Subject: Small ground drone for carrying field equipment

Hello,

We supply radio relay sets to drone crews, and want to deliver them on a four-wheeled ground drone. The operator drives it by radio, out of sight. We need 150 a year.

The cargo is our equipment case, 508 × 390 × 181 mm, with six 600 mm antennas standing on its lid. Allow for 25 kg of cargo. The vehicle itself should weigh 27 kg, so that two people can lift it into a van. It must pass a 1,000 mm gate, be no longer than 1,000 mm, and go under a 450 mm van shelf once cargo and anything tall are taken off.

It works outdoors in rain and mud. Fully loaded, it should do 8 km/h on the flat, climb a 1 in 5 slope, cover 10 km on a charge and survive rolling off a 150 mm kerb. Standing loaded, it needs 100 mm of ground clearance. Please stay with a 36 V supply and 1,000 W of rated motor power. The operator needs a view ahead from at least 850 mm above the ground, and a view to the rear. If the radio link or the power fails, it must stop within 3 m on the flat, and anyone beside it must be able to stop it by hand.

At the rear we hitch on with 120 × 11 mm snap hooks. One hitching point must take a 1,000 N pull.

We aim at €3,000 each, ex works. A small steel fabrication shop will build it. It has no money for moulds or press dies, so please buy in what the market already makes well.

Regards

The designer's answer:

**What the case, the gate and the kerb fix**

The case needs a flat bed of 508 × 390 mm with room for hands. I take a tray of 580 × 600 mm, which leaves 559 × 579 mm inside its top edge. Electrics beside the case would take up that room, so they go underneath.

I plan on 56 kg loaded, or 137 N a wheel. For the kerb I count five times that, about 700 N on one wheel. On soft ground I assume a rolling resistance of a tenth of the weight. A 1 in 5 slope then asks 549 N × (0.196 + 0.098) = 161 N.

**Four driven wheels on springs**

Two 500 W motors with chains would meet the power limit, but the chains would run in mud and across moving suspension, and the shop would have to make sprockets and guards. Four scooter hub motors of 250 W come complete with tyre, seals and sensors. At this price and volume they win. With a 136 mm tyre radius the slope takes 161 × 0.136 / 4 = 5.5 N m a wheel, against 6 rated and 12 peak. At 176 rpm they give 9 km/h.

Steered front wheels are the other question. A 272 × 86 mm tyre turned 30 degrees sweeps 210 mm, so a pair leaves 580 mm of the gate for tray and linkage. It can be done, but it adds joints and a steering motor. I drive the two sides at different speeds instead. With a wheelbase of 560 and a track of 810 mm, turning on the spot at a grip of 0.6 takes 0.6 × 137 × 280 / 405 × 0.136 = 7.7 N m a wheel. That is above the rating and below the peak, so such turns must be short.

On rigid axles only the tyre softens the kerb. If it gives 20 mm, the mean force is 8.5 times the weight. Another 64 mm of wheel travel could bring the mean to about 2.8, with higher peaks. So each wheel gets a swing arm: a straight leg across the cart, a diagonal at 25 degrees and a spine along the pivot, all sawn from stock tube and welded. A bought 150 mm bicycle shock of 53 N/mm acts 75 mm from the pivot, the wheel 283 mm. Full cargo settles the wheel 22 mm into its 64 mm of travel. On the kerb the spring takes (80 + 980) / 2 × 17 mm = 9 J of 32; the rest, over the tyre's 20 mm, makes a mean of about 1,150 N and, as the tyre's force climbs from zero, a peak of about twice that.

The leg is 20 × 20 × 1.2 mm tube. Between wheel and shock it sees 700 N × 119 mm = 83 N m, or about 172 MPa in S235. The 1,150 N would make that 137 N m and 283 MPa, above the yield of 235. The foot of the laser-cut clevis runs on to the axle block and stiffens that stretch.

Each arm turns in plastic bushes on a 10 mm stainless pin between two 5 mm S355 plates. The pin slides through the outer plate, and a nut draws its shoulder against the inner one, so tightening bends neither. The turned bosses are reamed in line after welding. The wheel's 16 mm axle sits in a bored steel block, where a torque plate with four M5 screws presses on its flat and takes the motor's reaction.

**A light tray that the shop can weld**

Aluminium tube of the same size would weigh a third as much but bend three times as far, and it loses strength beside every weld. I stay with thin steel: mitred 40 × 20 × 1 mm rails, 20 mm cross members and uprights, 25 mm corner posts. The walls are 0.6 mm sheet, folded over 10 mm tubes that stiffen their edge.

The floor is 1.5 mm aluminium, 1.4 kg where steel of that thickness weighs 4.0. It can't be welded in, and at 577 × 597 mm it is larger than the opening above it. So it is two sheets that meet on the front cross member. Each is painted, tilted past the top tubes, bedded in sealant and riveted; the sealant also keeps aluminium and steel apart.

Loose between the walls, the case could slide by 100 mm or jump out on the kerb. Two 25 mm straps with cam buckles cross its lid between the ribs. Tied to the 10 mm top tubes they would bend these inward, so they end on four bought loops, riveted through the floor into the side rails. Five times the weight of 25 kg is 1,226 N, or about 310 N a loop.

Two 4 mm lugs with 24 mm holes take the snap hooks. The pull acts 58 mm below the rail. If one upright carried all of it, 58 N m would give about 115 MPa. The rear rail, bent between the side rails, sees at most 1,000 N × 193 × 387 / 580 mm = 129 N m, or about 162 MPa.

The electrics sit in a folded aluminium box of 240 × 370 × 92 mm. It is wired and tested on the bench, then hung from 12 studs under the floor, which serves as its lid. It comes down with the cargo still in the tray, though every battery change means 12 nuts. Ten kilometres at 55 N is 153 Wh, or 255 Wh at 60% efficiency, plus 36 V × 0.8 A × 1.25 h = 36 Wh for the control board and the 12 V it makes. A 36 V, 10 Ah pack holds 360 Wh. I charge it to only 41 V and keep 36 Wh free for braking current, so 324 Wh remain.

**Stopping without power, seeing from a distance**

Friction brakes pulled from the frame would need cables or rods across the moving arms. Instead a relay for each motor shorts its phases whenever the coil is dead: stop button, key, fuse or lost link. A single stop button would be out of reach behind the cargo from the other side. So one stands outside each side wall at 322 mm, above the tyres, and the two are wired in series.

For the view I want a mast, but a welded one can't go under the van shelf. This one is a 20 mm square tube, 734 mm long, that drops into a socket at the front left corner, ahead of the case's antennas. A knob and a side screw press it into a corner of the socket. It carries two hand-tilted cameras, the receiver and the video transmitter. Moulds for five plastic pieces at 150 a year are out of reach, so these are sintered in PA12.

Each motor lead leaves through its hollow axle, passes block and leg, comes out by a slot, and is tied along the diagonal to a plug on the box. The mast cable plugs into the front rail.

**Order of work**

The frame is welded in a jig, reamed and painted; then come the floor, the strap loops and the stop buttons. Shocks are hung, arms lifted in and pinned, wheels fitted lead first. The box goes up and is plugged in, and the mast goes on last.

**Against the brief**

The model below doesn't have the hub brakes, the new kerb springing and the braking resistor yet; all three hold up its release.

- Cargo: met for size. The straps are sized for five times the case's weight. On the present springs the kerb's peak is about 17 times, so straps, loops and the floor under the 25 kg must be worked out again with the new springing, and then pass the kerb test.
- Mass 27 kg: missed. Frame with straps and stop buttons 9.5, box 4.0, mast 1.2, arms 2.4, wheels with their motors 12.8 and shocks 1.2 make 31.1 kg. Question to the buyer: is that, plus what the brakes, the new springing and the braking resistor add, still acceptable for two people?
- Gate: met, 896 mm with the arms level and 928 mm with both on their bump rubbers. Length: met, 857 mm from mast head to rear tyres.
- Van shelf: met, about 405 mm without mast and cargo, as it then rides higher on its springs. The side screw needs a spanner.
- Clearance: met only with the snap hook taken off, about 110 mm under the lugs at full load. The hook, left hanging on its lug, reaches down to about 40 mm, so it must stay with the tow rope.
- 36 V and 1,000 W: met, with four motors of 250 W. Speed: 9 km/h by motor rating, to be tested loaded. Slope: 5.5 of 6 N m when driving straight up, but on an assumed rolling resistance and without the brakes' mass, so the climb must be tried with them fitted; a turn on the slope takes more.
- Range: 291 of 324 Wh by estimate, to be tested; frequent turning will cost more. The brakes' coils draw current all the way too, and the 33 Wh left over 1.25 hours allow 26 W for coils and turning together.
- Kerb: missed by the sum, a mean of 1,150 N against 700 without damping; shock and arm must be worked out anew for the peak, then tested.
- View: met for height, about 960 mm ahead and 910 mm to the rear at full load. The transmitter's bay cuts off the view ahead beyond about 25 degrees to the left, and to the rear the antennas stand in the picture. Driving by the picture alone, with the cargo on, must settle whether bay or rear camera has to move.
- Stop: half a second to notice a lost link is 1.25 m, and braking about 1 m more; to be tested. The hand stop is met from both sides.
- Tow pull: met by the sums above for a straight pull, at most 162 MPa against a yield of 235; a sideways one would bend the 4 mm lug, which must be made thicker unless the buyer rules such pulls out. Rain and mud: to be tested; the transmitter's bay is vented, so it relies on drains and a coated transmitter.
- Price: not costed; quotes for 150 a year must be set against the €3,000 before release. Bought wheels and shocks, stock tube, flat laser parts and printed housings serve it.

The main weakness is parking. Shorted motors only slow the cart: on 10 degrees it creeps at an estimated 0.4 m/s, so it must be chocked or left across the slope. Out of sight nobody can chock it, or turn it once the link is lost: it needs hub brakes that springs apply and current releases, good for at least 1.5 × 549 × 0.196 × 0.136 = 22 N m in all, the extra half being for their own mass and wear. With 2 mm free between hub and axle block they must come built into the bought wheels, and they add mass and cost. On a long descent with a full pack, the braking current can also lift the supply past 42 V, and the relays then stop the cart. That calls for a braking resistor, not in the model yet, sized for the longest descent the buyer expects.

design.py (build123d, millimetres) builds the pieces and their assembly, and ends with product, the parts list, where each made piece names the folder of its shop programs. Its other words: bodies: what moves as one, the first standing still; joins: how the copies of a body hold; joints: a tree, each at 0 in the pose drawn; stops: copies that meet at the end of a range; loops: pins that close a linkage; rolls: how it runs on the floor; springs: their two ends; cables: drawn only; order: each copy with the way it comes from, and how far; show: about six seconds of the product at work; along: threaded on before the wire is fixed; carries: the load of its use; yearly: how many are made in a year; spec: the ratings, loads, sizes and flows of such a product; drives: what moves each axis; tools: tool points with their payload. Part 1 of 4:

FILE: design.py
"""Four-wheeled ground carrier: welded tray, four hub motors on sprung wishbones, radio mast, belly box."""
import math

from build123d import *


# ---- Frame and tray (the front is -x, the left side -y)
TRAY_L, TRAY_W = 580, 600
TUBE, TUBE_WALL, TUBE_R = 20, 1.2, 2
RAIL_H, RAIL_WALL, RAIL_Z = 40, 1, 228
DECK_Z = RAIL_Z + RAIL_H
END_X, SIDE_Y = (TRAY_L - TUBE) / 2, (TRAY_W - TUBE) / 2
CROSS_X = 180  # cross members
CROSS_L = TRAY_W - 2 * TUBE
VENT_D = 4  # vents and drains of the closed tubes
POST, POST_WALL, POST_H = 25, 1, 128
WALL_T, WALL_R = 0.6, 0.8
TOP_RAIL, TOP_RAIL_WALL, TOP_RAIL_R = 10, 0.8, 1.6  # the tube over which each wall is folded
WALL_FLANGE = WALL_T + TOP_RAIL
WALL_GAP, WALL_RELIEF, WALL_SINK = 0.4, 1.2, 0.5  # the walls stand down in the rails' corner radius, where they are stitch welded
WALL_H = POST_H + WALL_SINK
POST_X, POST_Y = TRAY_L / 2 - WALL_T - POST / 2, TRAY_W / 2 - WALL_T - POST / 2
SIDE_WALL_L, END_WALL_L = TRAY_L, TRAY_W - 2 * WALL_T
SIDE_TOP_L, END_TOP_L = 2 * POST_X - POST, 2 * POST_Y - POST
SIDE_FLANGE_L, END_FLANGE_L = SIDE_TOP_L - 2 * WALL_GAP, END_TOP_L - 2 * WALL_GAP
FLOOR_T, FLOOR_GAP, FLOOR_RIVET_HOLE = 1.5, 0.8, 5
FLOOR_L, FLOOR_W, FLOOR_Z = TRAY_L - 2 * (WALL_T + FLOOR_GAP), TRAY_W - 2 * (WALL_T + FLOOR_GAP), DECK_Z + FLOOR_T
FLOOR_SEAM, FLOOR_TILT = 0.6, 10.7  # the floor is two sheets that meet on the front cross member, so that each goes tilted past the painted top rails
DRAIN_D, DRAINS = 6, [(s * x, y) for s in (-1, 1) for x, y in ((230, -262), (155, 235))]
RIVET_HOLE, RIVET_INSET, SIDE_RIVET_PITCH, END_RIVET_PITCH = 4.2, 4, 248, 253
RIVETS = [(k * SIDE_RIVET_PITCH, s * (SIDE_Y - RIVET_INSET)) for s in (-1, 1) for k in (-1, 0, 1)] + [
    (s * (END_X - RIVET_INSET), k * END_RIVET_PITCH) for s in (-1, 1) for k in (-1, 0, 1)]
PLUG_Y, PLUG_Z, M8_SOCKET_HOLE, PLUG_ACCESS = -269, 240, 10.2, 16  # mast socket in the front rail
M2_HOLE, M3_HOLE, M4_HOLE, M5_HOLE, M6_HOLE = 2.4, 3.4, 4.5, 5.5, 6.3

# ---- Emergency stops, one on the outside of each side wall, above the tyres
STOP_X, STOP_Z, STOP_TRAVEL = -66, 322, 5  # on the right; the left one is at -STOP_X, so that both walls are alike and its socket clears the control board
STATION, STATION_BASE, STATION_H, STATION_WALL, STATION_PITCH = 68, 27, 53, 2.5, (40, 54)
STATION_SCREWS = [(a * STATION_PITCH[0] / 2, b * STATION_PITCH[1] / 2) for a in (-1, 1) for b in (-1, 1)]
STOP_HOLE, STOP_COLLAR, STOP_STEM, STOP_HEAD, STOP_RISE = 22.2, (29.5, 11), 18, (40, 19), 39

# ---- Underframe and swing arms
AXLE_Z, TRACK = 136, 810
KEEL_Y = 97
PIVOT_Y = 122
PLATE_T, BEND_R = 2, 2
PIVOT_PLATE_T, PIVOT_PLATE_R, PIVOT_PLATE_WAIST, PIVOT_PLATE_SLOPE = 5, 13, 7, 10
SPINE_L = END_X - CROSS_X + TUBE
SPINE_X = (END_X + CROSS_X) / 2
BOSS_D, BOSS_FLANGE, BOSS_SPIGOT, BOSS_L = 24, 2, 17.3, 12
BUSH_BORE, BUSH_D, BUSH_L, BUSH_FLANGE_D, BUSH_FLANGE = 10, 12, 10, 18, 1
PIVOT_PLAY = 0.5  # at each end of the arm: it takes up sawing, weld shrinkage and paint
KEEL_L = SPINE_L + 2 * (BOSS_FLANGE + BUSH_FLANGE + PIVOT_PLAY)
# The pin slides through the outer plate; a nut draws its shoulder against the inner one, so neither plate is bent
PIN_D, PIN_TAP, PIN_DRILL, PIN_STUD_D, PIN_STUD_L, PIN_THREAD_L, PIN_STUD_HOLE = 9.95, 18, 22, 8, 16, 13, 8.2
PIN_TOP, PIN_SHOULDER = KEEL_L / 2 + PIVOT_PLATE_T + PIVOT_PLAY, -KEEL_L / 2
PIN_TIP = PIN_SHOULDER - PIN_STUD_L
END_UPRIGHT_L = RAIL_Z - AXLE_Z - TUBE / 2
MID_UPRIGHT_L = DECK_Z - TUBE - AXLE_Z - TUBE / 2
LUG_T, LUG_REACH, LUG_TOP, LUG_TIP, LUG_ROOT, LUG_R = 4, 87, 192, 156, 122, 6
LUG_HOLE, LUG_HOLE_X, LUG_HOLE_Z = 24, 66, 170
LUG_STEP, LUG_STEP_Z = SPINE_X + KEEL_L / 2 + PIVOT_PLATE_T - TRAY_L / 2, AXLE_Z + PIVOT_PLATE_R + 1
BLOCK_Y, BLOCK_L, BLOCK_H, BLOCK_BACK, BLOCK_FACE = 326, 37, 40, 4.5, 5.5  # axle block
BLOCK_CABLE, BLOCK_BORE = 13, 16
LEG_L = BLOCK_Y - PIVOT_Y - TUBE / 2
LEG_SLOT_Y, LEG_SLOT_L, LEG_SLOT_W = 289, 48, BLOCK_CABLE  # way for the motor lead and its plug
DIAGONAL, DIAGONAL_ANGLE, DIAGONAL_Y = 15, 25, 325
DIAGONAL_L = (DIAGONAL_Y - PIVOT_Y - TUBE / 2) / math.cos(math.radians(DIAGONAL_ANGLE))
TIES_AT = (63, 161)
CLEVIS_GAP, CLEVIS_W, CLEVIS_EYE = 20.5, 24, 17
CLEVIS_REACH, CLEVIS_TOE = 40, 10  # its foot runs on to the axle block, where it stiffens the leg, or to the upright, which takes the shock's thrust
UPPER_CLEVIS_W, UPPER_CLEVIS_EYE, UPPER_CLEVIS_REACH = 16, 21, 38.5  # deeper, so that the shock's collar and coil clear the rail while its bump rubber is squeezed
SHOCK_L, SHOCK_EYE_W = 150, 20
LOWER_EYE = (BLOCK_Y - CLEVIS_REACH, AXLE_Z + TUBE / 2 + CLEVIS_EYE)
UPPER_EYE = (KEEL_Y + TUBE / 2 + UPPER_CLEVIS_REACH, RAIL_Z - UPPER_CLEVIS_EYE)
BUMP = 11  # degrees from the level arm to the bump rubber
SHOCK_TUBE, SHOCK_SEAT, COIL_D, COIL_WIRE, COIL_TURNS, COIL_L = 85, 38, 40, 5.5, 6.25, 80

# ---- Hub-motor wheel, bought complete: z runs outward from the middle of the tyre
TYRE_R, TYRE_REPEATS, TREAD_DEPTH = 136, 16, 6
TREAD = [  # rows from the crown to the shoulder: section, length round the tyre, phase
    ([(TYRE_R, -6.5), (TYRE_R, 6.5), (127.5, 6.5), (127.5, -6.5)], 19, 0),
    ([(135.5, 7.5), (131.6, 22), (122.5, 22), (127, 7.5)], 18, 0.5),
    ([(132, 21), (126.3, 32), (115.5, 32), (122.5, 21)], 18, 0),
    ([(127.5, 30), (122, 38), (114, 43), (107, 43), (107, 38.5), (118, 30)], 17, 0.5),
    ([(124.8, 33.5), (122, 38), (114, 43), (107, 43), (107, 38.5), (114, 33.5)], 17, 0)]
SEAT_R, LIP_R, RIM_HALF, BEAD_Z = 82.5, 87.5, 31, 27.5  # 6.5 inch bead seat
BEAD_W, SEAT_TAPER, HUMP_H, HUMP_W, FLANK, WELL_R = 6.5, 5, 1, 3.5, 22, 64  # tubeless drop-centre contour
TOE_R, TOE_Z = SEAT_R - BEAD_W * math.tan(math.radians(SEAT_TAPER)), BEAD_Z - BEAD_W
RING_R, RING_IN, RING_Z = 61, 58, (-12, 13)
STATOR_R, STATOR_IN, STACK, SLOTS, POLES, WINDING_Z = 55, 36, 22, 27, 30, 16
RIM_BORE, RIM_MOUTH, OUTER_FACE, INNER_FACE = RING_R + 0.03, 54, 21, -24
COVER_SCREWS, OUTER_PCR, INNER_PCR, RETAINER_PCR, RETAINER_TURN = 8, 57, 65.5, 26.5, 22.5
COVER_FLANGE, COVER_TOP, COVER_WEB, SCREW_POCKET = 3, 30, 27.5, 8.5
INNER_TAP, INNER_LUG = 9, 8
VALVE_R, VALVE_TURN, VALVE_HOLE, VALVE_SEAT_Z, VALVE_L, VALVE_BOSS = 75, 22.5, 6.5, -21, 28, 13
BEARING_IN, BEARING_R, BEARING_W, OUTER_BEARING_Z, INNER_BEARING_Z = 8.5, 17.5, 10, 14, -31  # 6003
HOUSING_R = BEARING_R - 0.01  # 35 N7
SEAL_R, SEAL_W, SEAL_Z = 15, 7, -39.5  # lip seal 17 x 30 x 7
RETAINER_BORE, RETAINER_RING, RETAINER_EAR, RETAINER_T, RETAINER_SCREW_Z = 30, 43, 10, 4, 26
INNER_RIBS, RIB_W, CAST_DRAFT, CAST_FILLET = 5, 4.5, 3, 2
AXLE_END, AXLE_TIP, AXLE_STUB_R, AXLE_BORE, CABLE_EXIT_Z, CABLE_EXIT_ANGLE = -74, 26.5, 7.98, 8, -23, 45
JOURNAL_R, SLIDING_R = BEARING_IN + 0.004, BEARING_IN - 0.006  # 17 k5 under the outer bearing, which locates the wheel; 17 g6 under the inner one, which floats
CARRIER_SEAT_R, COLLAR_R, COLLAR_Z = 10.012, 11, INNER_BEARING_Z + BEARING_W + 0.4
CLIP_GROOVE_R, CLIP_GROOVE_W, STATOR_GROOVE_R, STATOR_GROOVE_W = 8.1, 1.1, 9.5, 1.3  # DIN 471, 17 and 20
FLAT_X, FLAT_Z, FLAT_L = 6.5, -58, 26
TORQUE_T, TORQUE_L, TORQUE_PITCH = 8, 25, (26, 14)  # its screws take 3 N m and clamp the axle's flat
KEY_W, KEY_L, KEY_Z, KEY_FLOOR, KEYWAY_TO = 6, 12, 1.5, 6.5, 12.8  # DIN 6885 A
KEY_SEAT = KEY_W - 0.02  # P9
CARRIER_Z, CARRIER_HOLES, CARRIER_HOLE, CARRIER_PCR = -5, 6, 12, 24.5
HALL_R, HALL_STEP, HALL_PITCH, HALL_HOLE = 54, 40, 1.27, 0.75
HALL_BOARD_R, HALL_BOARD_ANGLE, PCB_T = (41, 57), 96, 1.6
HALL_PADS, HALL_PAD_R, HALL_PAD_STEP, HALL_PAD_HOLE = 6, 44, 4, 0.9
HALL_LEAD_Z = -WINDING_Z - PCB_T - 0.5
FRONT_HUB_TURN = 36
RIM_DISH = [(80.5, RIM_HALF), (79, 20), (67, 15), (63.5, 17), (63.5, OUTER_FACE), (RIM_MOUTH + 0.5, OUTER_FACE), (RIM_MOUTH, OUTER_FACE - 0.5)]
RIM_BORES = [(80.5, -RIM_HALF), (79, -19.5), (WELL_R + 0.5, -13.5), (WELL_R + 0.5, INNER_FACE), (RIM_BORE + 0.5, INNER_FACE), (RIM_BORE, INNER_FACE + 0.5),
             (RIM_BORE, RING_Z[1]), (RIM_MOUTH, RING_Z[1])]
FLANK_FOOT_Z = TOE_Z - HUMP_W - (TOE_R - WELL_R - 2) * math.tan(math.radians(FLANK))
RIM_WELL = [(WELL_R, FLANK_FOOT_Z - 2.5), (WELL_R + 2, FLANK_FOOT_Z), (TOE_R, TOE_Z - HUMP_W), (TOE_R + HUMP_H, TOE_Z - 0.6 * HUMP_W), (TOE_R + HUMP_H, TOE_Z - 0.3 * HUMP_W),
            (TOE_R, TOE_Z), (SEAT_R, BEAD_Z), (LIP_R, BEAD_Z), (LIP_R, RIM_HALF - 1), (LIP_R - 1, RIM_HALF)]  # well, flank, hump, tapered seat and lip
RIM_PROFILE = RIM_DISH + RIM_BORES[::-1] + [(r, -z) for r, z in RIM_WELL[::-1]] + RIM_WELL
OUTER_COVER_SKIN = [(0, 31.5), (19, 31.5), (20.5, COVER_TOP), (53.5, COVER_TOP), (61, 25), (61, OUTER_FACE)]
OUTER_COVER_SPIGOT = [(RIM_MOUTH - 0.05, OUTER_FACE), (RIM_MOUTH - 0.05, 19), (RIM_MOUTH - 0.5, 18.5)]
OUTER_COVER_ROOM = [(51.5, 18.5), (50.5, COVER_WEB - 2), (48.5, COVER_WEB), (24, COVER_WEB), (22, COVER_WEB - 2), (21.5, OUTER_BEARING_Z)]
OUTER_COVER_SEAT = [(BEARING_R + 0.5, OUTER_BEARING_Z), (HOUSING_R, OUTER_BEARING_Z + 0.5), (HOUSING_R, OUTER_BEARING_Z + BEARING_W),
                    (13, OUTER_BEARING_Z + BEARING_W), (13, 28), (0, 28)]
INNER_COVER_SKIN = [(SEAL_R + 0.5, -40), (19, -40), (21, -38), (21, -31), (25, INNER_FACE - COVER_FLANGE),
                    (69.5, INNER_FACE - COVER_FLANGE), (70, INNER_FACE - COVER_FLANGE + 0.5), (70, INNER_FACE)]
INNER_COVER_SPIGOT = [(RIM_BORE - 0.05, INNER_FACE), (RIM_BORE - 0.05, -21.5), (RING_R - 0.5, INNER_BEARING_Z + BEARING_W)]
INNER_COVER_ROOM = [(57.5, INNER_BEARING_Z + BEARING_W), (53.5, INNER_FACE), (25.5, INNER_FACE), (21.5, INNER_BEARING_Z + BEARING_W)]
INNER_COVER_SEAT = [(BEARING_R + 0.5, INNER_BEARING_Z + BEARING_W), (HOUSING_R, INNER_BEARING_Z + BEARING_W - 0.5),
                    (HOUSING_R, INNER_BEARING_Z), (SEAL_R, INNER_BEARING_Z), (SEAL_R, -39)]
AXLE_OUTBOARD = [(JOURNAL_R - 0.4, AXLE_TIP), (JOURNAL_R, AXLE_TIP - 0.4), (JOURNAL_R, OUTER_BEARING_Z), (CARRIER_SEAT_R - 0.5, OUTER_BEARING_Z),
                 (CARRIER_SEAT_R, OUTER_BEARING_Z - 1), (CARRIER_SEAT_R, CARRIER_Z), (COLLAR_R, CARRIER_Z)]
AXLE_INBOARD = [(COLLAR_R, COLLAR_Z), (SLIDING_R, COLLAR_Z), (SLIDING_R, -40.5), (AXLE_STUB_R, -42),
                (AXLE_STUB_R, AXLE_END + 0.5), (AXLE_STUB_R - 0.5, AXLE_END)]
CARRIER_BORE_R, CARRIER_HUB_R, CARRIER_IN, CARRIER_LIP_R, CARRIER_WEB, CARRIER_TOP = 10, 16, 33, 38, (4.5, 8), 12.5
STATOR_SEAT_R = STATOR_IN + 0.045  # the stack goes on warm
CARRIER_OUTSIDE = [(STATOR_IN - 0.5, -STACK / 2), (STATOR_SEAT_R, 1 - STACK / 2), (STATOR_SEAT_R, STACK / 2), (CARRIER_LIP_R, STACK / 2), (CARRIER_LIP_R, CARRIER_TOP)]
CARRIER_INSIDE = [(CARRIER_IN, -STACK / 2), (CARRIER_IN, CARRIER_Z), (CARRIER_BORE_R + 0.5, CARRIER_Z), (CARRIER_BORE_R, CARRIER_Z + 0.5), (CARRIER_BORE_R, CARRIER_WEB[1])]

# ---- Belly box and electrics
ALU_T, ALU_R, FOAM_T, FOAM_SET = 1.5, 1.5, 3, 2
BOX_L, BOX_W, BOX_H, BOX_FLANGE, BOX_SEAM = 240, 370, 92, 22, 0.2  # wired and tested on the bench, then hung under the floor, which is its lid
SPACER_D, SPACER_L, GASKET_T = 7.1, 4, 4  # spacers clinched in the flange carry the nuts' force and leave the gasket its thickness
FLANGE_Z = DECK_Z - SPACER_L + ALU_T
BOX_Z = FLANGE_Z - BOX_H
BOX_FLOOR = BOX_Z + ALU_T
BOX_STUD_IN, BOX_STUD_X, BOX_STUD_HOLE, STUD_HOLE, STANDOFF_HOLE = 12.5, 32, 5, 4, 4.2
BOX_STUDS = [(a * (BOX_L / 2 + BOX_STUD_IN), k / 3 * (BOX_W / 2 + BOX_STUD_IN)) for a in (-1, 1) for k in (-3, -1, 1, 3)] + [
    (a * BOX_STUD_X, b * (BOX_W / 2 + BOX_STUD_IN)) for a in (-1, 1) for b in (-1, 1)]
PHASE_Z = BOX_FLOOR + 17
MOTOR_SOCKET_Y, MOTOR_SOCKET_HOLE, MOTOR_PLUG_D, MOTOR_PLUG_L, MOTOR_PLUG_KEY = 135, 14.2, 11, 36, 4.5
GLAND_HOLE, MAST_ENTRY = 12.2, (-163, 245)
PANEL_Z, CHARGE_X, CHARGE_HOLE = 212, 55, 16.2
KEY_X, KEY_HOLE, KEY_NOTCH, KEY_TERMINAL = 0, 22.4, (3.2, 13), 15
WASHER_T, WASHER_SET = 1, 0.8  # rubber washers, free and squeezed
PANEL_Y, PANEL_GRIP = BOX_W / 2 + WASHER_SET, ALU_T + WASHER_SET
PACK_W, PACK_L, PACK_H = 78, 160, 70  # 10S2P of 21700 power cells, in the middle of the box
PACK_Z = BOX_FLOOR + ALU_T + FOAM_SET
CRADLE_W, CRADLE_L, CRADLE_H = 70, PACK_L + 2 * ALU_T + 4, 30
STRAP_W, STRAP_Y, STRAP_STUD_X, STRAP_FOOT_X, STRAP_GAP = 20, 45, 52, 60, PACK_W + 2 * FOAM_SET
STRAP_H = PACK_H + 2 * FOAM_SET + ALU_T
ESC_X, ESC_PITCH, FOOT_T = 89, (36, 98), 3
CONTACTOR_AT, CONTACTOR_PITCH, CONTACTOR_H, FUSE_AT, FUSE_PITCH = (32, 112), 50, 44, (-40, 112), 56
RELAY_Y, RELAY_SIZE, RELAY_PITCH = 88, (28, 36, 34), 48
RELAYS = [(a * ESC_X, b * RELAY_Y) for a in (-1, 1) for b in (-1, 1)]
BRANCH_AT, BRANCH_PITCH, BRANCH_H = (85, 158), 46, 16
BRANCH_TERMINALS = [[(x, y) for x in (-9, 0, 9)] for y in (-7, 7)]
BOARD_Y, BOARD_SIZE, BOARD_PITCH, BOARD_HOLE, STANDOFF_L = -149, (110, 60), (100, 50), 3.2, 8
BOARD_PLUGS = {"J1": (-38, 23), "J2": (-26, 23), "J3": (-14, 23), "J4": (18, 23), "J5": (34, 23), "J6": (26, -23), "J7": (1, 23), "J8": (8, -23)}
STRAP_STUDS = [(a * STRAP_STUD_X, b * STRAP_Y) for b in (-1, 1) for a in (-1, 1)]
UNIT_STUDS = [(s * ESC_X + a * ESC_PITCH[0] / 2, b * ESC_PITCH[1] / 2) for s in (-1, 1) for a in (-1, 1) for b in (-1, 1)] + [
    (x + a * pitch / 2, y) for (x, y), pitch in ((CONTACTOR_AT, CONTACTOR_PITCH), (FUSE_AT, FUSE_PITCH), (BRANCH_AT, BRANCH_PITCH)) for a in (-1, 1)] + [
    (x, y + b * RELAY_PITCH / 2) for x, y in RELAYS for b in (-1, 1)]
STANDOFFS = [(a * BOARD_PITCH[0] / 2, BOARD_Y + b * BOARD_PITCH[1] / 2) for a in (-1, 1) for b in (-1, 1)]

# ---- Mast: its own z runs up the mast from the foot
MAST_FOOT, MAST_LEAN, MAST_L, MAST_WALL = (-303, -235, 222), 4, 734, 1.5
SOCKET, SOCKET_WALL, SOCKET_R, SOCKET_L, SOCKET_Z = 25, 2, 3, 65, BEND_R
MAST_SHIFT = (SOCKET - 2 * SOCKET_WALL - TUBE) / 2
STIRRUP_H, STIRRUP_GAP, STIRRUP_DRAIN = 33, SOCKET + 0.2, 6  # its legs are drawn on to the socket for welding
GUSSET_Z, GUSSET_W, GUSSET_GAP = 40, 37, SOCKET + 0.4  # ties the socket to the top wall of the front rail
KNOB_Z, KNOB_D, KNOB_H, KNOB_STEM = 16, 42, 17, 60
WELD_NUT_HOLE, KNOB_HOLE = 10.5, 9.5  # DIN 929 M8; the stud passes the mast's front wall and clamps its rear wall
SIDE_SCREW_Z, SIDE_SCREW_L, SIDE_NUT_HOLE, SIDE_SCREW_HOLE = 26, 35, 8, 7.5  # DIN 929 M6; a second screw clamps the left wall, so the mast lies in a corner
GROMMET_HOLE, GROMMET_Z = 6, (82, 650)
CAP_SIZE, CAP_X, CAP_SLOT = 48, 10, (11, 4)
RADIO_X, RADIO_Z, RADIO_D, RADIO_W, RADIO_L, BACK_T, PRINT_WALL, RADIO_TOP = -31, 430, 43, 45, 295, 3, 2, 6
RADIO_SCREWS = [(y, z) for y in (-18, 18) for z in (8, 150, 283)]
RADIO_POSTS, RADIO_POST = (32, 165), (16, 36)
RADIO_GASKET_T, RADIO_GASKET_SET, RADIO_PIP, RADIO_BOSS = 1.5, 1, 5, 9  # foam, free and squeezed; pips on the back take the screws' force
RADIO_MOUTH = -BACK_T - RADIO_GASKET_SET
SEAL_D = 8  # potted cable holes
RADIO_GAP = MAST_SHIFT - TUBE / 2 - RADIO_X
PILOT_22, PILOT_29, PILOT_35 = 1.7, 2.3, 2.8
HEAD_W, HEAD_H, HEAD_D, HEAD_COVER_T, HEAD_SCREW_IN = 52, 59, 19.5, 3, 3.5
HEAD_SCREWS = [(-HEAD_W / 2 + a * (HEAD_W / 2 - HEAD_SCREW_IN), HEAD_H / 2 + b * (HEAD_H / 2 - HEAD_SCREW_IN)) for a in (-1, 1) for b in (-1, 1)]
FAN_AT, FAN_VENTS, FAN_VENT_R, FAN_VENT_ANGLE, FAN_HOOD = (-28, 26), 6, (10, 15), 36, (42, 51, 10)
WINDOW, WINDOW_Z, WINDOW_LIP = (11, 16), 30, 2
RADIO_HOLES_X, RADIO_HOLES_Z, RADIO_HOLE = (-36.5, -28), 291, 2.5
VTX_PITCH, VTX_Y, SMA_AT = 30.5, -5, (-34, -11)
YOKE_Y, YOKE_R, YOKE_CHEEK, YOKE_RIM, YOKE_SCREWS = 17.5, 20, 3, (4, 2), [(-65, 10), (-56, 16)]
CAMERA, FRONT_CAMERA, REAR_CAMERA, CAMERA_TILT = 19, (-33, 752), (30, 698), 30
CAMERA_L, LENS_L, HOOD_CHEEK = 14, 12, 6.5
CAMERA_GAP = CAMERA + 0.4
HOOD_W, HOOD_SCREWS_Z = 44, (693, 707)

# ---- Cargo case
CASE_X, CASE_H, CASE_SPLIT, LID_SIZE, CASE_RIM = -20, 181, 112, (348, 486), (390, 508)
CASE_RIBS, LATCH_FINS, HANDLE_FIN, HINGE_FINS = (-141, -96, -43, 10, 94, 140), (140, 185), 70, (100, 145)
CROSS_RIBS = [(CASE_RIBS[k], y) for k, y in ((0, HANDLE_FIN), (1, HINGE_FINS[1]), (4, LATCH_FINS[0]), (5, HANDLE_FIN), (5, LATCH_FINS[1]))]  # each runs out from one of CASE_RIBS
LABEL_X, LABEL_SIZE, CASE_RIVET_Y = 52, (45, 64), 15
N_THREAD = 15.875  # type N connector, 5/8-24
LATCH_PIN, CASE_KNOB = (-7, 15), (-210, 68)
ROD_PITCH, ROD_L = (250, 207), 596

# ---- Cargo straps, across the lid between its ribs, and the loops that hold them on the side rails
CARGO_STRAP_X, WEBBING_W, WEBBING_T, LID_EDGE_Y = 45, 25, 1.5, 246
LOOP_Y, LOOP_L, LOOP_W, LOOP_H, LOOP_GAP, LOOP_PITCH = SIDE_Y - RIVET_INSET, 54, 10, 7, 28, 44
LOOP_RIVETS = [(a * CARGO_STRAP_X + b * LOOP_PITCH / 2, s * LOOP_Y) for s in (-1, 1) for a in (-1, 1) for b in (-1, 1)]

LOW = (Align.CENTER, Align.CENTER, Align.MIN)
HIGH = (Align.CENTER, Align.CENTER, Align.MAX)
CUT = Mode.SUBTRACT


def sin(degrees):
    return math.sin(math.radians(degrees))


def cos(degrees):
    return math.cos(math.radians(degrees))


def tan(degrees):
    return math.tan(math.radians(degrees))


def ring_of(radius, count, start=0):
    return [(radius * cos(start + 360 * k / count), radius * sin(start + 360 * k / count)) for k in range(count)]


def outline(plane, points):
    """A closed outline on a plane."""
    with BuildSketch(plane) as sketch:
        with BuildLine():
            Polyline(*points, close=True)
        make_face()
    return sketch.sketch


def tube_section(plane, w, h, wall, r=TUBE_R):
    with BuildSketch(plane) as sketch:
        RectangleRounded(w, h, r)
        RectangleRounded(w - 2 * wall, h - 2 * wall, r - wall, mode=CUT)
    return sketch.sketch


def folded(plane, points, t, r):
    """The section of a sheet of thickness t, bent at inner radius r along a centre line."""
    with BuildSketch(plane) as sketch:
        with BuildLine():
            FilletPolyline(*points, radius=r + t / 2)
        trace(line_width=t)
    return sketch.sketch


def turned(points):
    """A plain solid of revolution about z."""
    with BuildPart() as part:
        revolve(outline(Plane.XZ, points), Axis.Z)
    return part.part


# ======================================================================== frame
def mitred_rail(length, rivet_pitch):
    """A rail along x, its outer face at +y."""
    with BuildPart() as rail:
        extrude(tube_section(Plane.YZ, TUBE, RAIL_H, RAIL_WALL), length / 2, both=True)
        for s in (-1, 1):
            split(bisect_by=Plane((s * (length - TUBE) / 2, 0, 0), z_dir=(-s, 1, 0)))
        with Locations((0, -RIVET_INSET, RAIL_H / 2)), GridLocations(rivet_pitch, 0, 3, 1):
            Cylinder(RIVET_HOLE / 2, 6, mode=CUT)
        with Locations((0, 0, -RAIL_H / 2)):
            Cylinder(VENT_D / 2, 6, mode=CUT)
    return rail.part


def make_side_rail():
    with BuildPart() as rail:
        add(mitred_rail(TRAY_L, SIDE_RIVET_PITCH))
        with Locations(*[(x, -RIVET_INSET, RAIL_H / 2) for x, y in LOOP_RIVETS[:4]]):
            Cylinder(RIVET_HOLE / 2, 6, mode=CUT)  # for the strap loops
    return rail.part


def make_rear_rail():
    return mitred_rail(TRAY_W, END_RIVET_PITCH)


def make_front_rail():
    with BuildPart() as rail:
        add(mitred_rail(TRAY_W, END_RIVET_PITCH))
        for d, way in ((M8_SOCKET_HOLE, -1), (PLUG_ACCESS, 1)):
            with BuildSketch(Plane.XZ), Locations((PLUG_Y, PLUG_Z - RAIL_Z - RAIL_H / 2)):
                Circle(d / 2)
            extrude(amount=way * TUBE, mode=CUT)
    return rail.part


def vented_tube(length):
    """A square tube along z with a vent in its +x wall."""
    with BuildPart() as tube:
        extrude(tube_section(Plane.XY, TUBE, TUBE, TUBE_WALL), length)
        with Locations(Location((TUBE / 2, 0, length / 2), (0, 90, 0))):
            Cylinder(VENT_D / 2, 6, mode=CUT)
    return tube.part


def make_cross_member():
    return vented_tube(CROSS_L)


def make_end_upright():
    return vented_tube(END_UPRIGHT_L)


def make_middle_upright():
    return vented_tube(MID_UPRIGHT_L)


def make_keel_tube():
    return vented_tube(KEEL_L)


def make_post():
    with BuildPart() as post:
        extrude(tube_section(Plane.XY, POST, POST, POST_WALL), POST_H)
    return post.part


def top_rail(length):
    """A tube along x with a vent underneath."""
    with BuildPart() as rail:
        extrude(tube_section(Plane.YZ, TOP_RAIL, TOP_RAIL, TOP_RAIL_WALL, TOP_RAIL_R), length / 2, both=True)
        Cylinder(VENT_D / 2, TOP_RAIL, align=HIGH, mode=CUT)
    return rail.part


def make_side_top_rail():
    return top_rail(SIDE_TOP_L)


def make_end_top_rail():
    return top_rail(END_TOP_L)


def pivot_plate_outline(bore):
    pad = KEEL_Y - TUBE / 2 - 2
    with BuildSketch() as flat:
        SlotCenterToCenter(2 * PIVOT_Y, 2 * PIVOT_PLATE_R)
        for s in (-1, 1):
            add(outline(Plane.XY, [(-pad, s * PIVOT_PLATE_R), (PIVOT_PLATE_SLOPE - pad, s * PIVOT_PLATE_WAIST / 2),
                                   (pad - PIVOT_PLATE_SLOPE, s * PIVOT_PLATE_WAIST / 2), (pad, s * PIVOT_PLATE_R)]), mode=CUT)
        with GridLocations(2 * PIVOT_Y, 0, 2, 1):
            Circle(bore / 2, mode=CUT)
    return flat.sketch


def make_pivot_plate():
    with BuildPart() as plate:
        extrude(pivot_plate_outline(BUSH_BORE), PIVOT_PLATE_T)
    return plate.part


def make_inner_pivot_plate():
    with BuildPart() as plate:
        extrude(pivot_plate_outline(PIN_STUD_HOLE), PIVOT_PLATE_T)
    return plate.part


def make_tow_lug():
    with BuildPart() as lug:
        with BuildSketch() as flat:
            Polygon(*[(x, z - LUG_HOLE_Z) for x, z in [(0, LUG_TOP), (0, LUG_STEP_Z), (LUG_STEP, LUG_STEP_Z), (LUG_STEP, LUG_ROOT),
                                                      (LUG_REACH, LUG_TIP), (LUG_REACH, LUG_TOP)]], align=None)
            fillet(flat.vertices().group_by(Axis.X)[-1], LUG_R)
            with Locations((LUG_HOLE_X, 0)):
                Circle(LUG_HOLE / 2, mode=CUT)
        extrude(amount=LUG_T)
    return lug.part


def clevis_cheek(plane, width, height, reach):
    """Round at the eye, and tapering toward the toe."""
    r, fall = width / 2, height - CLEVIS_TOE
    slope = math.degrees(math.atan2(fall, reach) + math.asin(r / math.hypot(fall, reach)))
    with BuildSketch(plane) as cheek:
        with BuildLine():
            eye = CenterArc((0, height), r, 90 - slope, 90 + slope)
            Polyline(eye @ 1, (-r, 0), (reach, 0), (reach, CLEVIS_TOE), eye @ 0)
        make_face()
        with Locations((0, height)):
            Circle(M6_HOLE / 2, mode=CUT)
    return cheek.sketch


def bent_clevis(width, height, reach):
    half = (CLEVIS_GAP + PLATE_T) / 2
    top = height + width
    with BuildPart() as clevis:
        extrude(folded(Plane.XZ, [(-half, top), (-half, PLATE_T / 2), (half, PLATE_T / 2), (half, top)], PLATE_T, BEND_R), reach, both=True)
        extrude(clevis_cheek(Plane.YZ, width, height, reach), CLEVIS_GAP, both=True, mode=Mode.INTERSECT)
    return clevis.part


def make_clevis():
    return bent_clevis(CLEVIS_W, CLEVIS_EYE, CLEVIS_REACH)


def make_upper_clevis():
    return bent_clevis(UPPER_CLEVIS_W, UPPER_CLEVIS_EYE, UPPER_CLEVIS_REACH)


def tray_wall(length, flange):
    """A wall along x, its outer face at y = 0, its flange folded toward +y between the posts."""
    m = WALL_T / 2
    with BuildPart() as wall:
        extrude(folded(Plane.YZ, [(m, 0), (m, WALL_H - m), (WALL_FLANGE, WALL_H - m)], WALL_T, WALL_R), flange / 2, both=True)
        with BuildSketch(Plane.XZ):
            Rectangle(length, WALL_H, align=(Align.CENTER, Align.MIN))
            with Locations((0, WALL_H)):
                Rectangle(flange + 2 * WALL_RELIEF, 2 * (WALL_T + WALL_R + WALL_RELIEF), mode=CUT)
            Rectangle(flange, WALL_H - WALL_T - WALL_R, align=(Align.CENTER, Align.MIN))
        extrude(amount=-WALL_T)
    return wall.part


STATION_HOLES = [(x - STOP_X, STOP_Z - DECK_Z + WALL_SINK + z) for x, z in STATION_SCREWS]


def make_side_wall():
    with BuildPart() as wall:
        add(tray_wall(SIDE_WALL_L, SIDE_FLANGE_L))
        with BuildSketch(Plane.XZ), Locations(*STATION_HOLES):
            Circle(M4_HOLE / 2)  # for the emergency stop
        extrude(amount=-WALL_T, mode=CUT)
    return wall.part


def make_end_wall():
    return tray_wall(END_WALL_L, END_FLANGE_L)


def floor_sheet(way):
    """What lies behind (1) or before (-1) the seam."""
    with BuildPart() as floor:
        with BuildSketch():
            Rectangle(FLOOR_L, FLOOR_W)
            with GridLocations(2 * POST_X, 2 * POST_Y, 2, 2):
                Rectangle(POST + 2 * FLOOR_GAP, POST + 2 * FLOOR_GAP, mode=CUT)
            for places, d in ((RIVETS + LOOP_RIVETS, FLOOR_RIVET_HOLE), (BOX_STUDS, BOX_STUD_HOLE), (DRAINS, DRAIN_D)):
                with Locations(*places):
                    Circle(d / 2, mode=CUT)
        extrude(amount=FLOOR_T)
        split(bisect_by=Plane((way * FLOOR_SEAM / 2 - CROSS_X, 0, 0), z_dir=(way, 0, 0)))
    return floor.part


def make_floor():
    return floor_sheet(1)


def make_front_floor():
    return floor_sheet(-1)


# ======================================================================== swing arm
def make_arm_leg():
    with BuildPart() as leg:
        extrude(tube_section(Plane.XY, TUBE, TUBE, TUBE_WALL), LEG_L)
        with BuildSketch(Plane.YZ), Locations((0, LEG_SLOT_Y - PIVOT_Y - TUBE / 2)):
            SlotOverall(LEG_SLOT_L, LEG_SLOT_W, rotation=90)
        extrude(amount=-TUBE, mode=CUT)
    return leg.part


def make_arm_spine():
    with BuildPart() as spine:
        extrude(tube_section(Plane.YZ, TUBE, TUBE, TUBE_WALL), SPINE_L / 2, both=True)
    return spine.part


def make_arm_diagonal():
    """Along x from the spine to the leg; the leg lies on its +y side."""
    with BuildPart() as diagonal:
        extrude(tube_section(Plane.YZ.offset(-DIAGONAL), DIAGONAL, DIAGONAL, TUBE_WALL), DIAGONAL_L + 3 * DIAGONAL)
        split(bisect_by=Plane((0, 0, 0), z_dir=(cos(DIAGONAL_ANGLE), -sin(DIAGONAL_ANGLE), 0)))
        split(bisect_by=Plane((DIAGONAL_L, 0, 0), z_dir=(-sin(DIAGONAL_ANGLE), -cos(DIAGONAL_ANGLE), 0)))
        with Locations(Location((DIAGONAL_L / 2, DIAGONAL / 2, 0), (90, 0, 0))):
            Cylinder(VENT_D / 2, 6, mode=CUT)
    return diagonal.part


def make_pivot_boss():
    with BuildPart() as boss:
        Cylinder(BOSS_D / 2, BOSS_FLANGE, align=LOW)
        Cylinder(BOSS_SPIGOT / 2, BOSS_L - BOSS_FLANGE, align=HIGH)
        chamfer(boss.edges().sort_by(Axis.Z)[0], 0.5)
        Hole(BUSH_D / 2)
        chamfer(boss.edges().group_by(Axis.Z)[-1].sort_by(SortBy.RADIUS)[0], 0.5)
    return boss.part


def make_pivot_pin():
    with BuildPart() as pin:
        revolve(outline(Plane.XZ, [(0, PIN_TOP), (PIN_D / 2, PIN_TOP), (PIN_D / 2, PIN_SHOULDER), (PIN_STUD_D / 2, PIN_SHOULDER), (PIN_STUD_D / 2, PIN_TIP), (0, PIN_TIP)]), Axis.Z)
        rounds = pin.edges().filter_by(GeomType.CIRCLE).sort_by(Axis.Z)
        chamfer([rounds[0], rounds[-1]], 0.5)
        with Locations((0, 0, PIN_TOP)):
            Cylinder(3, PIN_TAP, align=HIGH, mode=CUT)
            Cylinder(2.5, PIN_DRILL, align=HIGH, mode=CUT)
    return pin.part


TORQUE_SCREWS = [(a * TORQUE_PITCH[0] / 2, b * TORQUE_PITCH[1] / 2) for a in (-1, 1) for b in (-1, 1)]
BLOCK_Z = BLOCK_Y - TRACK / 2


def make_axle_block():
    with BuildPart() as block:
        Box(TUBE, BLOCK_H, BLOCK_L, align=LOW)
        with Locations((BLOCK_FACE, 0, BLOCK_BACK)):
            Box(TUBE, BLOCK_H, BLOCK_L, align=(Align.MIN, Align.CENTER, Align.MIN), mode=CUT)
        revolve(outline(Plane.XZ, [(0, 0), (BLOCK_CABLE / 2, 0), (BLOCK_CABLE / 2, BLOCK_BACK), (BLOCK_BORE / 2, BLOCK_BACK),
                                   (BLOCK_BORE / 2, BLOCK_L - 0.5), (BLOCK_BORE / 2 + 0.5, BLOCK_L), (0, BLOCK_L)]), Axis.Z, mode=CUT)
        with BuildSketch(Plane.YZ), Locations((0, FLAT_Z - BLOCK_Z)), Locations(*TORQUE_SCREWS):
            Circle(2.5)
        extrude(amount=TUBE, both=True, mode=CUT)
    return block.part


def make_torque_plate():
    with BuildPart() as plate:
        with BuildSketch():
            Rectangle(BLOCK_H, TORQUE_L)
            with Locations(*TORQUE_SCREWS):
                Circle(M5_HOLE / 2, mode=CUT)
        extrude(amount=TORQUE_T)
    return plate.part


LOWER_R, UPPER_R = [math.dist(eye, (PIVOT_Y, AXLE_Z)) for eye in (LOWER_EYE, UPPER_EYE)]


def pivot_angle(length):
    return math.degrees(math.acos((LOWER_R**2 + UPPER_R**2 - length**2) / (2 * LOWER_R * UPPER_R)))


SHOCK_SAG = SHOCK_L - math.dist(LOWER_EYE, UPPER_EYE)
LEVEL = pivot_angle(SHOCK_L - SHOCK_SAG)
DROOP = pivot_angle(SHOCK_L) - LEVEL
SHOCK_STROKE = SHOCK_L - math.sqrt(LOWER_R**2 + UPPER_R**2 - 2 * LOWER_R * UPPER_R * cos(LEVEL - BUMP))


def shock_eye(z):
    with BuildPart() as eye:
        with Locations(Location((0, 0, z), (0, 90, 0))):
            Cylinder(9, 14)
            Cylinder(6, SHOCK_EYE_W)
            Cylinder(3.05, CLEVIS_GAP, mode=CUT)
    return eye.part


def make_shock_body():
    with BuildPart() as body:
        revolve(outline(Plane.XZ, [(0, 6), (6.5, 6), (6.5, 14), (11, 18), (11, SHOCK_SEAT - 5), (COIL_D / 2, SHOCK_SEAT - 5), (COIL_D / 2, SHOCK_SEAT), (11, SHOCK_SEAT),
                                   (11, SHOCK_TUBE), (4.05, SHOCK_TUBE), (4.05, SHOCK_TUBE - 5), (8, SHOCK_TUBE - 5), (8, 45), (0, 45)]), Axis.Z)
        with Locations((0, 0, SHOCK_SEAT - 2.5)), PolarLocations(COIL_D / 2, 8):
            Box(3, 4, 5, mode=CUT)  # notches of the preload collar
        add(shock_eye(0))
    return body.part


def make_shock_rod():
    piston, bumper, seat = SHOCK_TUBE - 5, SHOCK_TUBE + SHOCK_STROKE, SHOCK_SEAT + COIL_L
    with BuildPart() as rod:
        revolve(outline(Plane.XZ, [(0, piston - 8), (7.95, piston - 8), (7.95, piston), (4, piston), (4, bumper), (9, bumper), (11, seat), (COIL_D / 2, seat),
                                   (COIL_D / 2, seat + 2), (10, seat + 6), (6.5, seat + 12), (6.5, SHOCK_L - 6), (0, SHOCK_L - 6)]), Axis.Z)
        add(shock_eye(SHOCK_L))
    return rod.part


def make_shock_spring():
    length = COIL_L - SHOCK_SAG
    with BuildPart() as spring:
        with BuildLine():
            coil = Helix(length / COIL_TURNS, length, (COIL_D - COIL_WIRE) / 2)
        with BuildSketch(Plane(coil @ 0, z_dir=coil % 0)):
            Circle(COIL_WIRE / 2)
        sweep(is_frenet=True)
        Cylinder(COIL_D, length, align=LOW, mode=Mode.INTERSECT)  # ground ends
    return spring.part


MOTOR_CABLE, MAST_CABLE, SLEEVE_L = 6, 4, 44
CABLE_BESIDE = (DIAGONAL + AXLE_BORE) / 2


def make_cable_tie():
    """Round the diagonal and the motor cable's sleeve beside it."""
    inside = DIAGONAL + AXLE_BORE - 0.1
    with BuildPart() as tie:
        with BuildSketch(Plane.YZ), Locations(((inside - DIAGONAL) / 2, 0)):
            RectangleRounded(inside + 2.6, DIAGONAL + 2.6, TUBE_R + 1.3)
            RectangleRounded(inside, DIAGONAL, TUBE_R, mode=CUT)
        extrude(amount=2.4, both=True)
        with Locations((0, -DIAGONAL / 2 - 3, 0)):
            Box(7.9, 5.6, 8)
    return tie.part


# ======================================================================== hub-motor wheel
CLIP_GROOVES = [(CLIP_GROOVE_R, OUTER_BEARING_Z + BEARING_W, CLIP_GROOVE_W), (STATOR_GROOVE_R, CARRIER_WEB[1], STATOR_GROOVE_W)]


def make_axle():
    point = AXLE_BORE / 2 / tan(70)
    with BuildPart() as axle:
        revolve(outline(Plane.XZ, [(0, AXLE_TIP), *AXLE_OUTBOARD, *AXLE_INBOARD, (AXLE_BORE / 2, AXLE_END), (AXLE_BORE / 2, CABLE_EXIT_Z), (0, CABLE_EXIT_Z + point)]), Axis.Z)
        for r, z, width in CLIP_GROOVES:
            revolve(outline(Plane.XZ, [(r, z), (COLLAR_R, z), (COLLAR_R, z + width), (r, z + width)]), Axis.Z, mode=CUT)
        with Locations((FLAT_X, 0, FLAT_Z)):
            Box(5, 20, FLAT_L, align=(Align.MIN, Align.CENTER, Align.CENTER), mode=CUT)
        with BuildSketch(Plane.YZ.offset(-KEY_FLOOR)), Locations((0, KEY_Z)):
            SlotOverall(KEY_L, KEY_SEAT, rotation=90)
        extrude(amount=-KEY_W, mode=CUT)
        with Locations(Location((0, 0, CABLE_EXIT_Z), (0, CABLE_EXIT_ANGLE, 0))):
            Cylinder(AXLE_BORE / 2, 25, align=LOW, mode=CUT)
    return axle.part


def make_stator_carrier():
    with BuildPart() as carrier:
        revolve(outline(Plane.XZ, CARRIER_OUTSIDE + [(CARRIER_IN, CARRIER_TOP), (CARRIER_IN, CARRIER_WEB[1])] + CARRIER_INSIDE[::-1]), Axis.Z)
        with BuildSketch(Plane.XY.offset(CARRIER_WEB[0])):
            Circle(CARRIER_IN)
            Circle(CARRIER_HUB_R, mode=CUT)
        extrude(amount=-STACK, mode=CUT)
        with PolarLocations(CARRIER_PCR, CARRIER_HOLES, 180 / CARRIER_HOLES):
            Hole(CARRIER_HOLE / 2)
        Box(KEYWAY_TO, KEY_W, 2 * STACK, align=(Align.MIN, Align.CENTER, Align.CENTER), mode=CUT)
    return carrier.part


def make_rim():
    with BuildPart() as rim:
        revolve(outline(Plane.XZ, RIM_PROFILE), Axis.Z)
        with Locations((0, 0, RING_Z[1])), PolarLocations(OUTER_PCR, COVER_SCREWS):
            Cylinder(2, OUTER_FACE - RING_Z[1], align=LOW, mode=CUT)
        with Locations((0, 0, INNER_FACE)):
            with PolarLocations(INNER_PCR, COVER_SCREWS):
                Cylinder(INNER_LUG / 2, -INNER_FACE - FLANK_FOOT_Z - 2, align=LOW)
                Cylinder(2, INNER_TAP, align=LOW, mode=CUT)
            with PolarLocations(VALVE_R, 1, VALVE_TURN):
                Cylinder(VALVE_BOSS / 2, -INNER_FACE - TOE_Z + HUMP_W, align=LOW)
                with Locations((-2, 0, 0)):
                    Cylinder(VALVE_BOSS / 2 - 1, -INNER_FACE - FLANK_FOOT_Z - 3.5, align=LOW)
                Cylinder(VALVE_HOLE / 2, -INNER_FACE, align=LOW, mode=CUT)
        with Locations((0, 0, VALVE_SEAT_Z)), PolarLocations(VALVE_R, 1, VALVE_TURN):
            Cylinder(VALVE_BOSS / 2 - 1.8, -VALVE_SEAT_Z, align=LOW, mode=CUT)  # the valve's foot lies below the flank
    return rim.part


def outer_cover_ribs(foot):
    """Four ribs with the retainer's screw bosses, hanging from the web down to foot."""
    with BuildPart() as ribs:
        with Locations((0, 0, COVER_WEB)):
            Cylinder(2 * RIM_MOUTH, 0.5, align=LOW)
        with BuildSketch(Plane.XY.offset(COVER_WEB)), PolarLocations(38, 4, RETAINER_TURN):
            Rectangle(32, RIB_W)
        extrude(amount=-4.5, taper=CAST_DRAFT)
        with BuildSketch(Plane.XY.offset(COVER_WEB)), PolarLocations(RETAINER_PCR - 2.5, 4, RETAINER_TURN):
            SlotCenterToCenter(5, 12.5)
        extrude(amount=foot - COVER_WEB, taper=CAST_DRAFT)
        fillet([e for e in ribs.edges().filter_by_position(Axis.Z, COVER_WEB - 0.01, COVER_WEB + 0.01) if e.length < RIM_MOUTH], CAST_FILLET)
        Cylinder(RIM_MOUTH - 2, 4 * COVER_TOP, mode=Mode.INTERSECT)
        Cylinder(BEARING_R + 2, 4 * COVER_TOP, mode=CUT)
    return ribs.part


def make_outer_cover():
    with BuildPart() as cover:
        revolve(outline(Plane.XZ, OUTER_COVER_SKIN + OUTER_COVER_SPIGOT + OUTER_COVER_ROOM + OUTER_COVER_SEAT), Axis.Z)
        add(outer_cover_ribs(OUTER_BEARING_Z))
        with Locations((0, 0, COVER_TOP)):
            with PolarLocations(OUTER_PCR, COVER_SCREWS):
                CounterBoreHole(M4_HOLE / 2, SCREW_POCKET / 2, COVER_TOP - OUTER_FACE - COVER_FLANGE)
            with PolarLocations(RETAINER_PCR, 4, RETAINER_TURN):
                CounterBoreHole(M4_HOLE / 2, SCREW_POCKET / 2, COVER_TOP - RETAINER_SCREW_Z)
    return cover.part


def inner_cover_ribs():
    with BuildPart() as rib:
        with BuildSketch(Plane.YZ.offset(20.5)) as section:
            Rectangle(RIB_W + 3 * CAST_FILLET, 0.5, align=(Align.CENTER, Align.MAX))
            Trapezoid(RIB_W, 2.3, 90 - CAST_DRAFT, align=(Align.CENTER, Align.MIN))
            fillet(section.vertices().group_by(Axis.Y)[1].sort_by(Axis.X)[1:3], CAST_FILLET)
        extrude(amount=38)
    with BuildPart() as ribs:
        with Locations((0, 0, INNER_FACE)), PolarLocations(0, INNER_RIBS):
            add(rib.part)
    return ribs.part


def make_inner_cover():
    with BuildPart() as cover:
        revolve(outline(Plane.XZ, INNER_COVER_SKIN + INNER_COVER_SPIGOT + INNER_COVER_ROOM + INNER_COVER_SEAT), Axis.Z)
        add(inner_cover_ribs())
        with PolarLocations(INNER_PCR, COVER_SCREWS):
            Hole(M4_HOLE / 2)
    return cover.part


def make_bearing_retainer():
    with BuildPart() as retainer:
        with BuildSketch():
            Circle(RETAINER_RING / 2)
            for turn in (0, 90):
                SlotCenterToCenter(2 * RETAINER_PCR, RETAINER_EAR, rotation=turn)
            Circle(RETAINER_BORE / 2, mode=CUT)
            with PolarLocations(RETAINER_PCR, 4):
                Circle(2, mode=CUT)
        extrude(amount=RETAINER_T)
    return retainer.part


def make_stator_core():
    with BuildPart() as core:
        with BuildSketch():
            Circle(STATOR_R)
            Circle(STATOR_R - 2.5, mode=CUT)
            with PolarLocations(STATOR_R - 1, SLOTS):
                Rectangle(6, 2.4, mode=CUT)  # slot openings
            Circle(STATOR_IN + 5)
            with PolarLocations(46.5, SLOTS, 180 / SLOTS):
                Rectangle(13, 4.5)  # teeth
            Circle(STATOR_IN, mode=CUT)
        extrude(amount=STACK / 2, both=True)
        with Locations(*[Rot(0, 0, k * HALL_STEP) * Pos(HALL_R, 0, -STACK / 2) for k in (-1, 0, 1)]):
            Box(4, 4.05, 3.5, align=LOW, mode=CUT)  # seats of the Hall sensors
    return core.part


def make_stator_winding():
    with BuildPart() as coil:
        with BuildSketch(Plane.YZ.offset(42)):
            RectangleRounded(9.4, 2 * WINDING_Z, 3)
            Rectangle(4.5, STACK, mode=CUT)
        extrude(amount=9)
    with BuildPart() as winding:
        with PolarLocations(0, SLOTS, 180 / SLOTS):
            add(coil.part)
        revolve(outline(Plane.XZ, [(38.5, -15), (43, -15), (43, -12.5), (38.5, -12.5)]), Axis.Z)  # phase links
        extrude(outline(Plane.XZ, [(26, -1), (26, -15), (39, -15), (39, -12.5), (31.5, -12.5), (31.5, -1)]), 5, both=True)  # sleeved splice of the leads
    return winding.part


def make_rotor_ring():
    with BuildPart() as ring:
        with BuildSketch(Plane.XY.offset(RING_Z[0])):
            Circle(RING_R)
            Circle(RING_IN, mode=CUT)
        extrude(amount=RING_Z[1] - RING_Z[0])
    return ring.part

def make_rotor_magnets():
    with BuildPart() as magnets:
        with BuildSketch():
            Circle(RING_IN)
            Circle(STATOR_R + 0.5, mode=CUT)
            with PolarLocations(RING_IN - 0.3, POLES):
                Rectangle(4, 0.8, align=(Align.MAX, Align.CENTER), mode=CUT)  # gaps between the magnets, down to their bond
        extrude(amount=STACK / 2, both=True)
    return magnets.part


def make_hall_sensor():
    with BuildPart() as sensor:
        Box(1.5, 4, 3, align=LOW)
        with GridLocations(0, HALL_PITCH, 1, 3):
            Box(0.4, 0.4, WINDING_Z - STACK / 2 + PCB_T + 0.8, align=HIGH)
    return sensor.part


def make_hall_board():
    half = HALL_BOARD_ANGLE / 2
    with BuildPart() as board:
        with BuildSketch():
            Circle(HALL_BOARD_R[1])
            Circle(HALL_BOARD_R[0], mode=CUT)
            Polygon((0, 0), (100 * cos(half), -100 * sin(half)), (100 * cos(half), 100 * sin(half)), align=None, mode=Mode.INTERSECT)
            with PolarLocations(HALL_R, 3, -HALL_STEP, 3 * HALL_STEP), GridLocations(0, HALL_PITCH, 1, 3):
                Circle(HALL_HOLE / 2, mode=CUT)
            with PolarLocations(HALL_PAD_R, HALL_PADS, -HALL_PAD_STEP * (HALL_PADS - 1) / 2, HALL_PADS * HALL_PAD_STEP):
                Circle(HALL_PAD_HOLE / 2, mode=CUT)
        extrude(amount=PCB_T)
    return board.part


def tread_block(section, length):
    """One knob: its section drawn round the tyre and cut to a slanted outline, with a sipe across its top."""
    (r0, z0), (r1, z1) = section[:2]
    low, high = min(z for r, z in section), max(z for r, z in section)
    skew = 0.12 * (high - low)
    with BuildPart() as block:
        extrude(outline(Plane.XZ, section), length, both=True)
        extrude(outline(Plane.YZ, [(-length / 2 - skew, low - 1), (length / 2 - skew, low - 1), (length / 2 + skew, high + 1), (skew - length / 2, high + 1)]),
                2 * TYRE_R, dir=(1, 0, 0), mode=Mode.INTERSECT)
        with Locations(Location(((r0 + r1) / 2, 0, (z0 + z1) / 2), (min(z1 - z0, 14), 0, 0))):
            Box(6, 2 * length, 0.9, mode=CUT)
    return block.part


def make_tyre():
    step = 360 / TYRE_REPEATS
    knobs = []
    for section, length, phase in TREAD:
        knob = tread_block(section, length)
        for side in (0, 180)[:1 + (section[0][1] > 0)]:
            knobs += [Rot(0, 0, (k + phase) * step) * Rot(side, 0, 0) * knob for k in range(TYRE_REPEATS)]
    with BuildPart() as tyre:
        with BuildSketch(Plane.XZ):
            with BuildLine():
                crown = [(TYRE_R - TREAD_DEPTH, 7), (125.5, 21.5), (116.5, 35.5), (105, 41.3)]
                Polyline(*[(r, -z) for r, z in crown[::-1]], *crown)
                ThreePointArc((112, 32), (TYRE_R - TREAD_DEPTH - 4, 0), (112, -32))
                for s in (-1, 1):
                    ThreePointArc((105, s * 41.3), (96, s * 39.8), (LIP_R + 0.3, s * (RIM_HALF + 1)))
                    Polyline((LIP_R + 0.3, s * (RIM_HALF + 1)), (LIP_R + 0.3, s * BEAD_Z), (SEAT_R, s * BEAD_Z), (TOE_R, s * TOE_Z), (90, s * 24))
                    ThreePointArc((112, s * 32), (101, s * 36.5), (90, s * 24))
            make_face()
        revolve(axis=Axis.Z)
        add(knobs)
    return tyre.part


def make_valve():
    """Its rubber foot lies inside the rim, below z = 0."""
    return turned([(1.2, -3), (4.5, -3), (4.5, 0), (3, 0), (3, VALVE_L - 9), (2.5, VALVE_L - 9), (2.5, VALVE_L), (0, VALVE_L), (0, 12), (1.2, 12)])


def make_bearing_inner_ring():
    return turned([(BEARING_IN, 0), (11.4, 0), (11.4, BEARING_W), (BEARING_IN, BEARING_W)])


def make_bearing_outer_ring():
    return turned([(11.45, 0.4), (14.8, 0.4), (14.8, 0), (BEARING_R - 0.3, 0), (BEARING_R, 0.3), (BEARING_R, BEARING_W - 0.3), (BEARING_R - 0.3, BEARING_W),
                   (14.8, BEARING_W), (14.8, BEARING_W - 0.4), (11.45, BEARING_W - 0.4)])


def make_shaft_seal():
    return turned([(14.5, 0), (SEAL_R, 0.7), (SEAL_R, 6.3), (14.5, SEAL_W), (13.4, SEAL_W), (13.2, 2), (10.6, 2), (11.2, 5.6), (10.4, 6.6), (BEARING_IN, 5), (10, 2), (10, 0)])


def make_circlip(groove_r, t, lug, back, eye, gap):
    across = gap / 2 + eye
    with BuildPart() as clip:
        with BuildSketch():
            with Locations((0, 0.2 * back)):
                Circle(groove_r + 0.8 * back)
            Rectangle(gap + 4 * eye, groove_r + lug, align=(Align.CENTER, Align.MAX))
            Circle(groove_r + lug, mode=Mode.INTERSECT)
            Circle(groove_r, mode=CUT)
            Rectangle(gap, 2 * groove_r, align=(Align.CENTER, Align.MAX), mode=CUT)
            with Locations((0, -math.sqrt((groove_r + lug - eye) ** 2 - across**2))), GridLocations(2 * across, 0, 2, 1):
                Circle(eye / 2, mode=CUT)
        extrude(amount=t)
    return clip.part


def make_key():
    with BuildPart() as key:
        with BuildSketch():
            SlotOverall(KEY_L, KEY_W)
        extrude(amount=KEY_W)
    return key.part
